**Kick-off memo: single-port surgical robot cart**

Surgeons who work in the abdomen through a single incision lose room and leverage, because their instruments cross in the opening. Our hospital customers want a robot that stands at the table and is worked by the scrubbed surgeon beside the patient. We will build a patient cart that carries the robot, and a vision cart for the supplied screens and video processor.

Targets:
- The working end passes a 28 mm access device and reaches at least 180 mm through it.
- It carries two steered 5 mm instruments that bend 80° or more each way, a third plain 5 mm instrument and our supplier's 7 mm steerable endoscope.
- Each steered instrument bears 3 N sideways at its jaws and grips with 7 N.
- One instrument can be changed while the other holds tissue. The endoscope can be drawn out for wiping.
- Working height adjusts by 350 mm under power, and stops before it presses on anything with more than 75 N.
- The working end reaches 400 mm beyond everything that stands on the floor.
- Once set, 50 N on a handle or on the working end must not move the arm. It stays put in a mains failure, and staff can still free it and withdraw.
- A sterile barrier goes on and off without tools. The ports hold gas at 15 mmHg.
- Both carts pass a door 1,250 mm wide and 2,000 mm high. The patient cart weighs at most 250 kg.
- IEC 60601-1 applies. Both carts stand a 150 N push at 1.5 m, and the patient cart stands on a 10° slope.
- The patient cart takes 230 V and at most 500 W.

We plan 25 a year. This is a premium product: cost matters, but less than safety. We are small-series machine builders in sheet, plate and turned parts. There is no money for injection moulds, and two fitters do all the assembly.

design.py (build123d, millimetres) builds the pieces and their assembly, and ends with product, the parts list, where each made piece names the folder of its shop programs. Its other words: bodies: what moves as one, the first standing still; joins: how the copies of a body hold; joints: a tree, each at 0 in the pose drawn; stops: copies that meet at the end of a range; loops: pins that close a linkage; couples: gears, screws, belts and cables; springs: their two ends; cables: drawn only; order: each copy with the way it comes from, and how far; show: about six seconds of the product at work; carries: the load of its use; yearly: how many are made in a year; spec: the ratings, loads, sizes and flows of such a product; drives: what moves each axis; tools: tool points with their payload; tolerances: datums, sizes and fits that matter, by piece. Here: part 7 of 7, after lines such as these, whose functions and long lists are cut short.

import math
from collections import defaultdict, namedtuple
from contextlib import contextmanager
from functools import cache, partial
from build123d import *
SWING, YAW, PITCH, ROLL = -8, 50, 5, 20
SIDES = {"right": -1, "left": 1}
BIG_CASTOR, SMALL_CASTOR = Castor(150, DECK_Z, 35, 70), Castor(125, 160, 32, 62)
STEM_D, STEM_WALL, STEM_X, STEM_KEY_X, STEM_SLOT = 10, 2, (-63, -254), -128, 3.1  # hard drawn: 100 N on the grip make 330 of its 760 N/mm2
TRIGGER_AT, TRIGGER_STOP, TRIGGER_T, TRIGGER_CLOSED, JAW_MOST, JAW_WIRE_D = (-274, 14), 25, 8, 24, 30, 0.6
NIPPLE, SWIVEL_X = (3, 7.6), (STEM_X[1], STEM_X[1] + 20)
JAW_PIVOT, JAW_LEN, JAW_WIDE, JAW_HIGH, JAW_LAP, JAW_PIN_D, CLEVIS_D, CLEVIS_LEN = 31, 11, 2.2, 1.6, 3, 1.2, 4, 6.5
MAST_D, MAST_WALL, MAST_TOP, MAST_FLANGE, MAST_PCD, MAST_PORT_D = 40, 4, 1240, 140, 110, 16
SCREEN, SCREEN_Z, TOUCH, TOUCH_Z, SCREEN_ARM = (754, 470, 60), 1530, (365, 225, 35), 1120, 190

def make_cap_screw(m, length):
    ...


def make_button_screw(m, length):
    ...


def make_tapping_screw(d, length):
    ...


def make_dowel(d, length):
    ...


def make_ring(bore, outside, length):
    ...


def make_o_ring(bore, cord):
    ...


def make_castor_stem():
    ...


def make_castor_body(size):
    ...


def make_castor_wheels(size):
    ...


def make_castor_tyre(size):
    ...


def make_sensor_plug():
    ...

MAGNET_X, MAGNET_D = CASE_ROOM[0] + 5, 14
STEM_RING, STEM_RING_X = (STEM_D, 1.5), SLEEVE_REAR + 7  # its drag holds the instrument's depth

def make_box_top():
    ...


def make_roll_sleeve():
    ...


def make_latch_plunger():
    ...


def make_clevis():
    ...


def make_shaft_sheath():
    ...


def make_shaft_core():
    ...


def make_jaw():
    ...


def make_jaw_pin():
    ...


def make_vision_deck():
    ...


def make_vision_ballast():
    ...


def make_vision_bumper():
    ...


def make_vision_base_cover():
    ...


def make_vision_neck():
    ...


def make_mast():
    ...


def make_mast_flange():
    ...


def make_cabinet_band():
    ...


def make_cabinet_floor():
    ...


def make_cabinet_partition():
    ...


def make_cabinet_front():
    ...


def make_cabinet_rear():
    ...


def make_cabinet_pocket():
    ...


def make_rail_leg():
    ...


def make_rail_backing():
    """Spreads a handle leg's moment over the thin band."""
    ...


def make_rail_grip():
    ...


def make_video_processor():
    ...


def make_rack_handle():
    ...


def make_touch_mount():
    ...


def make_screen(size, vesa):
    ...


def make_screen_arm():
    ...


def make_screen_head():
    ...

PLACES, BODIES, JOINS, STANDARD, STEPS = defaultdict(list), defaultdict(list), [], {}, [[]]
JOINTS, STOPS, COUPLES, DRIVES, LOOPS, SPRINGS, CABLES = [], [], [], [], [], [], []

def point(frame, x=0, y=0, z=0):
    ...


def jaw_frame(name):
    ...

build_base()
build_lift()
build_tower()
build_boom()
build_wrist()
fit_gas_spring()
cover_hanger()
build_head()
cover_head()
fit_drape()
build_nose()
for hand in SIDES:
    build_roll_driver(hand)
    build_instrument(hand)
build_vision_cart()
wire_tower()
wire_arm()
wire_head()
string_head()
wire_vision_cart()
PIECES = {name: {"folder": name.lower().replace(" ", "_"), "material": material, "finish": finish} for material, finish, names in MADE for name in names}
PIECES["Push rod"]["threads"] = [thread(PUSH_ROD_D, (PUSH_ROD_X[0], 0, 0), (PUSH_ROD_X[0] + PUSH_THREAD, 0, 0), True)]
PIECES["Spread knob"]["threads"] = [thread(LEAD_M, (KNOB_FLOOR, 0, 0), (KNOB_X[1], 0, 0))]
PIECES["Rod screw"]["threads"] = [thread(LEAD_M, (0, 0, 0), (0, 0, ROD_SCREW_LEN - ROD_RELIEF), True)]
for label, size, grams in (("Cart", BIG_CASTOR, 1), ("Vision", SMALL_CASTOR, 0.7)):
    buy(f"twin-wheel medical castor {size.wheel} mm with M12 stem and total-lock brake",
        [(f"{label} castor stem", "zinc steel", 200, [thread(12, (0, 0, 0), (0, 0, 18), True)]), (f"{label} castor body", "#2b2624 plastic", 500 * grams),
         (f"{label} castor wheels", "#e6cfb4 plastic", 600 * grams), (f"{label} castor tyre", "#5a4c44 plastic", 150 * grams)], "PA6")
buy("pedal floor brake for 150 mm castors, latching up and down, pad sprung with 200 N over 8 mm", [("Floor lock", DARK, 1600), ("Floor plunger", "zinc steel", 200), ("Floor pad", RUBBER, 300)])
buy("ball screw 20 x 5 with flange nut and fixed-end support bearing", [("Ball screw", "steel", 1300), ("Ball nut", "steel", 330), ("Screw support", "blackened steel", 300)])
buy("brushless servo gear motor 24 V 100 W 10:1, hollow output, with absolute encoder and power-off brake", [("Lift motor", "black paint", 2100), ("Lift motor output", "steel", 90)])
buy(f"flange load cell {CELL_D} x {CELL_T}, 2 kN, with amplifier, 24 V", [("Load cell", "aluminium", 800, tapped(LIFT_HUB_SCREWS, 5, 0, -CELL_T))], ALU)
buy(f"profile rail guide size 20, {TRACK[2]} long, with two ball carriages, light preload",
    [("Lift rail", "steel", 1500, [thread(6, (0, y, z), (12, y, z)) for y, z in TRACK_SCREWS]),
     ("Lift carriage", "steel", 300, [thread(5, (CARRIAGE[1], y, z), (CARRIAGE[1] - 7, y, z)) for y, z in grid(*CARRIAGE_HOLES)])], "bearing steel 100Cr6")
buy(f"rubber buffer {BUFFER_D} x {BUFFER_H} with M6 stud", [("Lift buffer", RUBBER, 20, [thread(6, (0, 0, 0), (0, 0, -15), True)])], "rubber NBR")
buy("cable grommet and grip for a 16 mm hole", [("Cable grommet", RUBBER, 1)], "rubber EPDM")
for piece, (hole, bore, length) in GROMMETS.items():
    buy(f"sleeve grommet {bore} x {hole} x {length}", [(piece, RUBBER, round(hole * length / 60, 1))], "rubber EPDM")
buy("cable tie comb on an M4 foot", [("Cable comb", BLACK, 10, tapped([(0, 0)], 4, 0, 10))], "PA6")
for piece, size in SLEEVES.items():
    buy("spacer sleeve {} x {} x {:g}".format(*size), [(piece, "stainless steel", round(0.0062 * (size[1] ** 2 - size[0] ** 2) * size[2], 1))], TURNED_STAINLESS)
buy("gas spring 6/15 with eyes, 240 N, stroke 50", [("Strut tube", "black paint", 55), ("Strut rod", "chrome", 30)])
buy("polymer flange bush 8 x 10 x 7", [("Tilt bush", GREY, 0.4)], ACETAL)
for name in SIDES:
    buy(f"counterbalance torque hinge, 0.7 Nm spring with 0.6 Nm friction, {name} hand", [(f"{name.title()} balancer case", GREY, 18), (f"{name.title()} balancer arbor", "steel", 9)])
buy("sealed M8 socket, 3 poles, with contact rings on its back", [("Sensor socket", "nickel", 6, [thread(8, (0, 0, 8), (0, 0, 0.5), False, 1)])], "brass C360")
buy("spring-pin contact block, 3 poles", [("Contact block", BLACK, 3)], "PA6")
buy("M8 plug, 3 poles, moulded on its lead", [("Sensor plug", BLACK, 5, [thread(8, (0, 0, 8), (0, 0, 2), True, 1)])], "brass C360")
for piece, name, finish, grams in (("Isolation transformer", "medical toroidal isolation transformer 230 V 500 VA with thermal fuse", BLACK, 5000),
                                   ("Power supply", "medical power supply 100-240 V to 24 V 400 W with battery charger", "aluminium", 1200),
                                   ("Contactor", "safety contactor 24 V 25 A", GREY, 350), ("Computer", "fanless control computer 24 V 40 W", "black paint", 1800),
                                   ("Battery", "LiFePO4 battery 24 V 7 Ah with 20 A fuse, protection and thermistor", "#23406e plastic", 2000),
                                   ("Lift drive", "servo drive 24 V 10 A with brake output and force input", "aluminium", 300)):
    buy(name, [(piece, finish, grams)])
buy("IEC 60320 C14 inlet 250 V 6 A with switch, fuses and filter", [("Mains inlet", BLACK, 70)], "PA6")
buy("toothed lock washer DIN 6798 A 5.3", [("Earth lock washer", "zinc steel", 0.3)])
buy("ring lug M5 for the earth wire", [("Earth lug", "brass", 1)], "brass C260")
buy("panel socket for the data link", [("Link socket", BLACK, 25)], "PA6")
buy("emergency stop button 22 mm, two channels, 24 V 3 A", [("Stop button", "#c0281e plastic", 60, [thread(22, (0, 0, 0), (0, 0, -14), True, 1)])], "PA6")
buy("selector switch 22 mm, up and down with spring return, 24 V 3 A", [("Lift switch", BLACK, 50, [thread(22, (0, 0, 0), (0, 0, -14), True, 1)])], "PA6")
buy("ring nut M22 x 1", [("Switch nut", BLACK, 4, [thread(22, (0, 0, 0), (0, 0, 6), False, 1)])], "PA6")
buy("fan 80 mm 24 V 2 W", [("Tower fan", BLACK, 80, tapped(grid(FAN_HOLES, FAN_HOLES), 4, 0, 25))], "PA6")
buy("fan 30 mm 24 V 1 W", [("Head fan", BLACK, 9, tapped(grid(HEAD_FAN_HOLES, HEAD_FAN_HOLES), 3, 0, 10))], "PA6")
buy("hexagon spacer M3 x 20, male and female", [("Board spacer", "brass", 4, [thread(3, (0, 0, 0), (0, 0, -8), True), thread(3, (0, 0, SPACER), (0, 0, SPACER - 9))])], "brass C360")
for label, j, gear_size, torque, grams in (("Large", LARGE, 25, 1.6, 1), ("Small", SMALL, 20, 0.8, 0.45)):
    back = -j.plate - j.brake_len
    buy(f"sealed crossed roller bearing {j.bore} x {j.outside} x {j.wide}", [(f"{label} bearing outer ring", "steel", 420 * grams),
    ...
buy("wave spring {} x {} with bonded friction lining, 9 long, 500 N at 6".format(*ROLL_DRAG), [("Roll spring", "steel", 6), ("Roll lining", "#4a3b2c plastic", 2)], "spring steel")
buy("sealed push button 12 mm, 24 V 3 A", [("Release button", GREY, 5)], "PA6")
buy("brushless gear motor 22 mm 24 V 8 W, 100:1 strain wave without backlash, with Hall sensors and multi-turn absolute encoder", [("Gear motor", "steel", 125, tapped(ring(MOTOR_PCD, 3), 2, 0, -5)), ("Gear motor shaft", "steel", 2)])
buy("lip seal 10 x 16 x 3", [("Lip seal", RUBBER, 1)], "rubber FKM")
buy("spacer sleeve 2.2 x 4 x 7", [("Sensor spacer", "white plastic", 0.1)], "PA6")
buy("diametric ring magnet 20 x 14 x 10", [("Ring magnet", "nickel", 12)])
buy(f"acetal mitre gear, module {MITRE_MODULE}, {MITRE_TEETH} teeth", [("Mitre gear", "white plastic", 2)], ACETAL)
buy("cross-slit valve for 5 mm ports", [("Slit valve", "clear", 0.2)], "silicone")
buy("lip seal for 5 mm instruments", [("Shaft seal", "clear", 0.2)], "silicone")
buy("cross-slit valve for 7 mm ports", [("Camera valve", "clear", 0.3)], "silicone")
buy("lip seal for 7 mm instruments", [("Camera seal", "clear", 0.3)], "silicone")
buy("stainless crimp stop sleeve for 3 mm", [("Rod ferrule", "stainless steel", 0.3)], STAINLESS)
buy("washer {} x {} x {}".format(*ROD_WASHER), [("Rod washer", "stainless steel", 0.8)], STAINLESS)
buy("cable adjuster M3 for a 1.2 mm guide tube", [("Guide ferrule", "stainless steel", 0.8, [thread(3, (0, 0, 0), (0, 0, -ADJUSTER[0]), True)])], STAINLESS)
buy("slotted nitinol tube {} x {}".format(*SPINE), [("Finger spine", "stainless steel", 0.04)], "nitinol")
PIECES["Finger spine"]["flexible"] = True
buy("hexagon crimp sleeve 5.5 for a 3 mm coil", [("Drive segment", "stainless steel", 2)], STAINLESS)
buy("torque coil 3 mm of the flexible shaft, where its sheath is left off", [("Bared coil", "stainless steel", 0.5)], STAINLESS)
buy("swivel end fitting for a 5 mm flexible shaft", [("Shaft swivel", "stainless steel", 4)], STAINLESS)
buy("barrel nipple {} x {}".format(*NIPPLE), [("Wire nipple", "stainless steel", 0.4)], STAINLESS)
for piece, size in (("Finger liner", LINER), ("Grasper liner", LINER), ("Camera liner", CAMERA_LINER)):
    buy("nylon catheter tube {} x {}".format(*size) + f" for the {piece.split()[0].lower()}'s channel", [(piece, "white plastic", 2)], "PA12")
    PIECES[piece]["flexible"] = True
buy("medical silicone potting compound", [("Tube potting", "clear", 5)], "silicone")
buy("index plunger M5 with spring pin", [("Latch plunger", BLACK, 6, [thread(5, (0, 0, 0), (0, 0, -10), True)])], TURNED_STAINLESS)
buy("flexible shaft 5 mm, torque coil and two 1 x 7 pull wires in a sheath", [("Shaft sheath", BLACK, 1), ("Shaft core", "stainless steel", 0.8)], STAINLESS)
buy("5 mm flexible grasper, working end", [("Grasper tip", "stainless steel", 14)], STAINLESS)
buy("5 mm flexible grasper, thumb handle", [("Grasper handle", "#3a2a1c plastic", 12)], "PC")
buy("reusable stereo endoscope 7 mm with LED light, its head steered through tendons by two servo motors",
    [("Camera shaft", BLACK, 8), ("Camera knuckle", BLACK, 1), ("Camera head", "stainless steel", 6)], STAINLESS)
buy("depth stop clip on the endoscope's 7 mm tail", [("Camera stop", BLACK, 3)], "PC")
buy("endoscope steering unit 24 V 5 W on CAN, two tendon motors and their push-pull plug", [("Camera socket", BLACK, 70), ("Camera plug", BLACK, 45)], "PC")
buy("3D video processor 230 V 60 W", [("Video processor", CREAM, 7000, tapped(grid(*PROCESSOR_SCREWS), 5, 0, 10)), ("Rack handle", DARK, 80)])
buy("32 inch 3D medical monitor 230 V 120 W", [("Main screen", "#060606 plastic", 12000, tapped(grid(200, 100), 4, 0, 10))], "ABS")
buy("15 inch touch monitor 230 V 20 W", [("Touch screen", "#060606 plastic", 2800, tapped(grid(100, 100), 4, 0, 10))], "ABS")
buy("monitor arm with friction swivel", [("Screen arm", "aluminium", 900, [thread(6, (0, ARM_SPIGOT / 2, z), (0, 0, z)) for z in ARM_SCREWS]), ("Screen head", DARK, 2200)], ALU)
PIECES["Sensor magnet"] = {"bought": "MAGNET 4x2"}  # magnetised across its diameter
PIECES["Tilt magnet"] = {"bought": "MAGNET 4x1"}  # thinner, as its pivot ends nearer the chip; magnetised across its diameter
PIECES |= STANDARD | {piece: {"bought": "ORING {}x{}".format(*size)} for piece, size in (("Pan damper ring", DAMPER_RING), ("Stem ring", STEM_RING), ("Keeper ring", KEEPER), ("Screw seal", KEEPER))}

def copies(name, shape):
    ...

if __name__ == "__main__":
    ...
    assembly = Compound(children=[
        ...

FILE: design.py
        *copies("Shaft swivel", make_ring(2 * JAW_WIRE_D + 0.1, STEM_D - 2 * STEM_WALL - 0.1, SWIVEL_X[1] - SWIVEL_X[0])),  # Shaft swivel
        *copies("Roll sleeve", make_roll_sleeve()),  # Roll sleeve
        *copies("Stem ring", make_o_ring(*STEM_RING)),  # Stem ring
        *copies("Dowel 3x8", make_dowel(3, 8)),  # Dowel 3x8
        *copies("Ring magnet", make_ring(MAGNET_D, 20, 10)),  # Ring magnet
        *copies("Box top", make_box_top()),  # Box top
        *copies("Tapping screw 2.9x13", make_tapping_screw(2.9, 13)),  # Tapping screw 2.9x13
        *copies("Latch plunger", make_latch_plunger()),  # Latch plunger
        *copies("Sensor plug", make_sensor_plug()),  # Sensor plug
        *copies("Shaft sheath", make_shaft_sheath()),  # Shaft sheath
        *copies("Shaft core", make_shaft_core()),  # Shaft core
        *copies("Clevis", make_clevis()),  # Clevis
        *copies("Jaw", make_jaw()),  # Jaw
        *copies("Jaw pin", make_jaw_pin()),  # Jaw pin
        *copies("Vision deck", make_vision_deck()),  # Vision deck
        *copies("Vision ballast", make_vision_ballast()),  # Vision ballast
        *copies("Cap screw M8x40", make_cap_screw(8, 40)),  # Cap screw M8x40
        *copies("Vision castor stem", make_castor_stem()),  # Vision castor stem
        *copies("Vision castor body", make_castor_body(SMALL_CASTOR)),  # Vision castor body
        *copies("Vision castor wheels", make_castor_wheels(SMALL_CASTOR)),  # Vision castor wheels
        *copies("Vision castor tyre", make_castor_tyre(SMALL_CASTOR)),  # Vision castor tyre
        *copies("Vision bumper", make_vision_bumper()),  # Vision bumper
        *copies("Vision base cover", make_vision_base_cover()),  # Vision base cover
        *copies("Vision neck", make_vision_neck()),  # Vision neck
        *copies("Mast", make_mast()),  # Mast
        *copies("Mast flange", make_mast_flange()),  # Mast flange
        *copies("Cabinet band", make_cabinet_band()),  # Cabinet band
        *copies("Cabinet floor", make_cabinet_floor()),  # Cabinet floor
        *copies("Cabinet partition", make_cabinet_partition()),  # Cabinet partition
        *copies("Touch mount", make_touch_mount()),  # Touch mount
        *copies("Cable grommet", make_ring(12.8, MAST_PORT_D + 0.4, 7.5)),  # Cable grommet
        *copies("Rail grip", make_rail_grip()),  # Rail grip
        *copies("Rail leg", make_rail_leg()),  # Rail leg
        *copies("Rail backing", make_rail_backing()),  # Rail backing
        *copies("Cabinet pocket", make_cabinet_pocket()),  # Cabinet pocket
        *copies("Video processor", make_video_processor()),  # Video processor
        *copies("Rack handle", make_rack_handle()),  # Rack handle
        *copies("Cabinet front", make_cabinet_front()),  # Cabinet front
        *copies("Cabinet rear", make_cabinet_rear()),  # Cabinet rear
        *copies("Touch screen", make_screen(TOUCH, (100, 100))),  # Touch screen
        *copies("Screen arm", make_screen_arm()),  # Screen arm
        *copies("Screen head", make_screen_head()),  # Screen head
        *copies("Button screw M6x16", make_button_screw(6, 16)),  # Button screw M6x16
        *copies("Main screen", make_screen(SCREEN, (200, 100))),  # Main screen
    ])

READY = {"lift": 220, "swing": 14, "yaw": -18}
product = {
    "name": "Single-port surgical robot",
    "yearly": 25,
    "pieces": PIECES,
    "bodies": dict(BODIES),
    "joins": JOINS,
    "joints": JOINTS,
    "stops": STOPS,
    "loops": LOOPS,
    "couples": COUPLES,
    "springs": SPRINGS,
    "drives": DRIVES,
    "cables": CABLES,
    "order": STEPS[0],
    "tolerances": {"together": [[plate, "Left side plate"] for plate in ("Drive plate", "Guide plate")]},  # the lift's dowel holes are reamed once it is shimmed
    "tools": [{"on": f"Clevis-{k + 1}", "at": point(jaw_frame(name), JAW_LEN), "payload_kg": 0.3} for k, name in enumerate(SIDES)],
    "carries": [{"on": [f"Clevis-{k + 1}"], "newtons": 3} for k in range(len(SIDES))],
    "show": [
        {"move": READY, "seconds": 1.2},
        {"move": {"pitch": 30, "roll": -ROLL, "lift": 120}, "seconds": 1.2},
        {"move": {"right handle pan": 22, "right finger yaw": 60, "left handle tilt": -25, "left finger pitch": 50, "camera pitch": 20}, "seconds": 1},
        {"move": {"right handle tilt": -25, "right finger pitch": 55, "left handle pan": 30, "left finger yaw": 55, "camera yaw": 25,
                  "right insertion": 30, "left insertion": 30, "camera insertion": 12}, "seconds": 1},
        {"move": {"right trigger": TRIGGER_CLOSED, "left trigger": TRIGGER_CLOSED}, "seconds": 0.4},
        {"move": {"right handle roll": 40, "right instrument roll": 160, "left handle roll": -40, "left instrument roll": -160}, "seconds": 0.8},
        {"move": {**{f"{name} {axis}": 0 for name in SIDES for axis in ("handle pan", "handle tilt", "handle roll", "finger pitch", "finger yaw", "instrument roll", "insertion", "trigger")},
                  "camera pitch": 0, "camera yaw": 0, "camera insertion": 0}, "seconds": 0.8},
        {"move": {"pitch": 0, "roll": 0, **dict.fromkeys(READY, 0)}, "seconds": 1.2},
    ],
    "spec": {"grams": 280000, "volts": 230, "watts": 500},
}
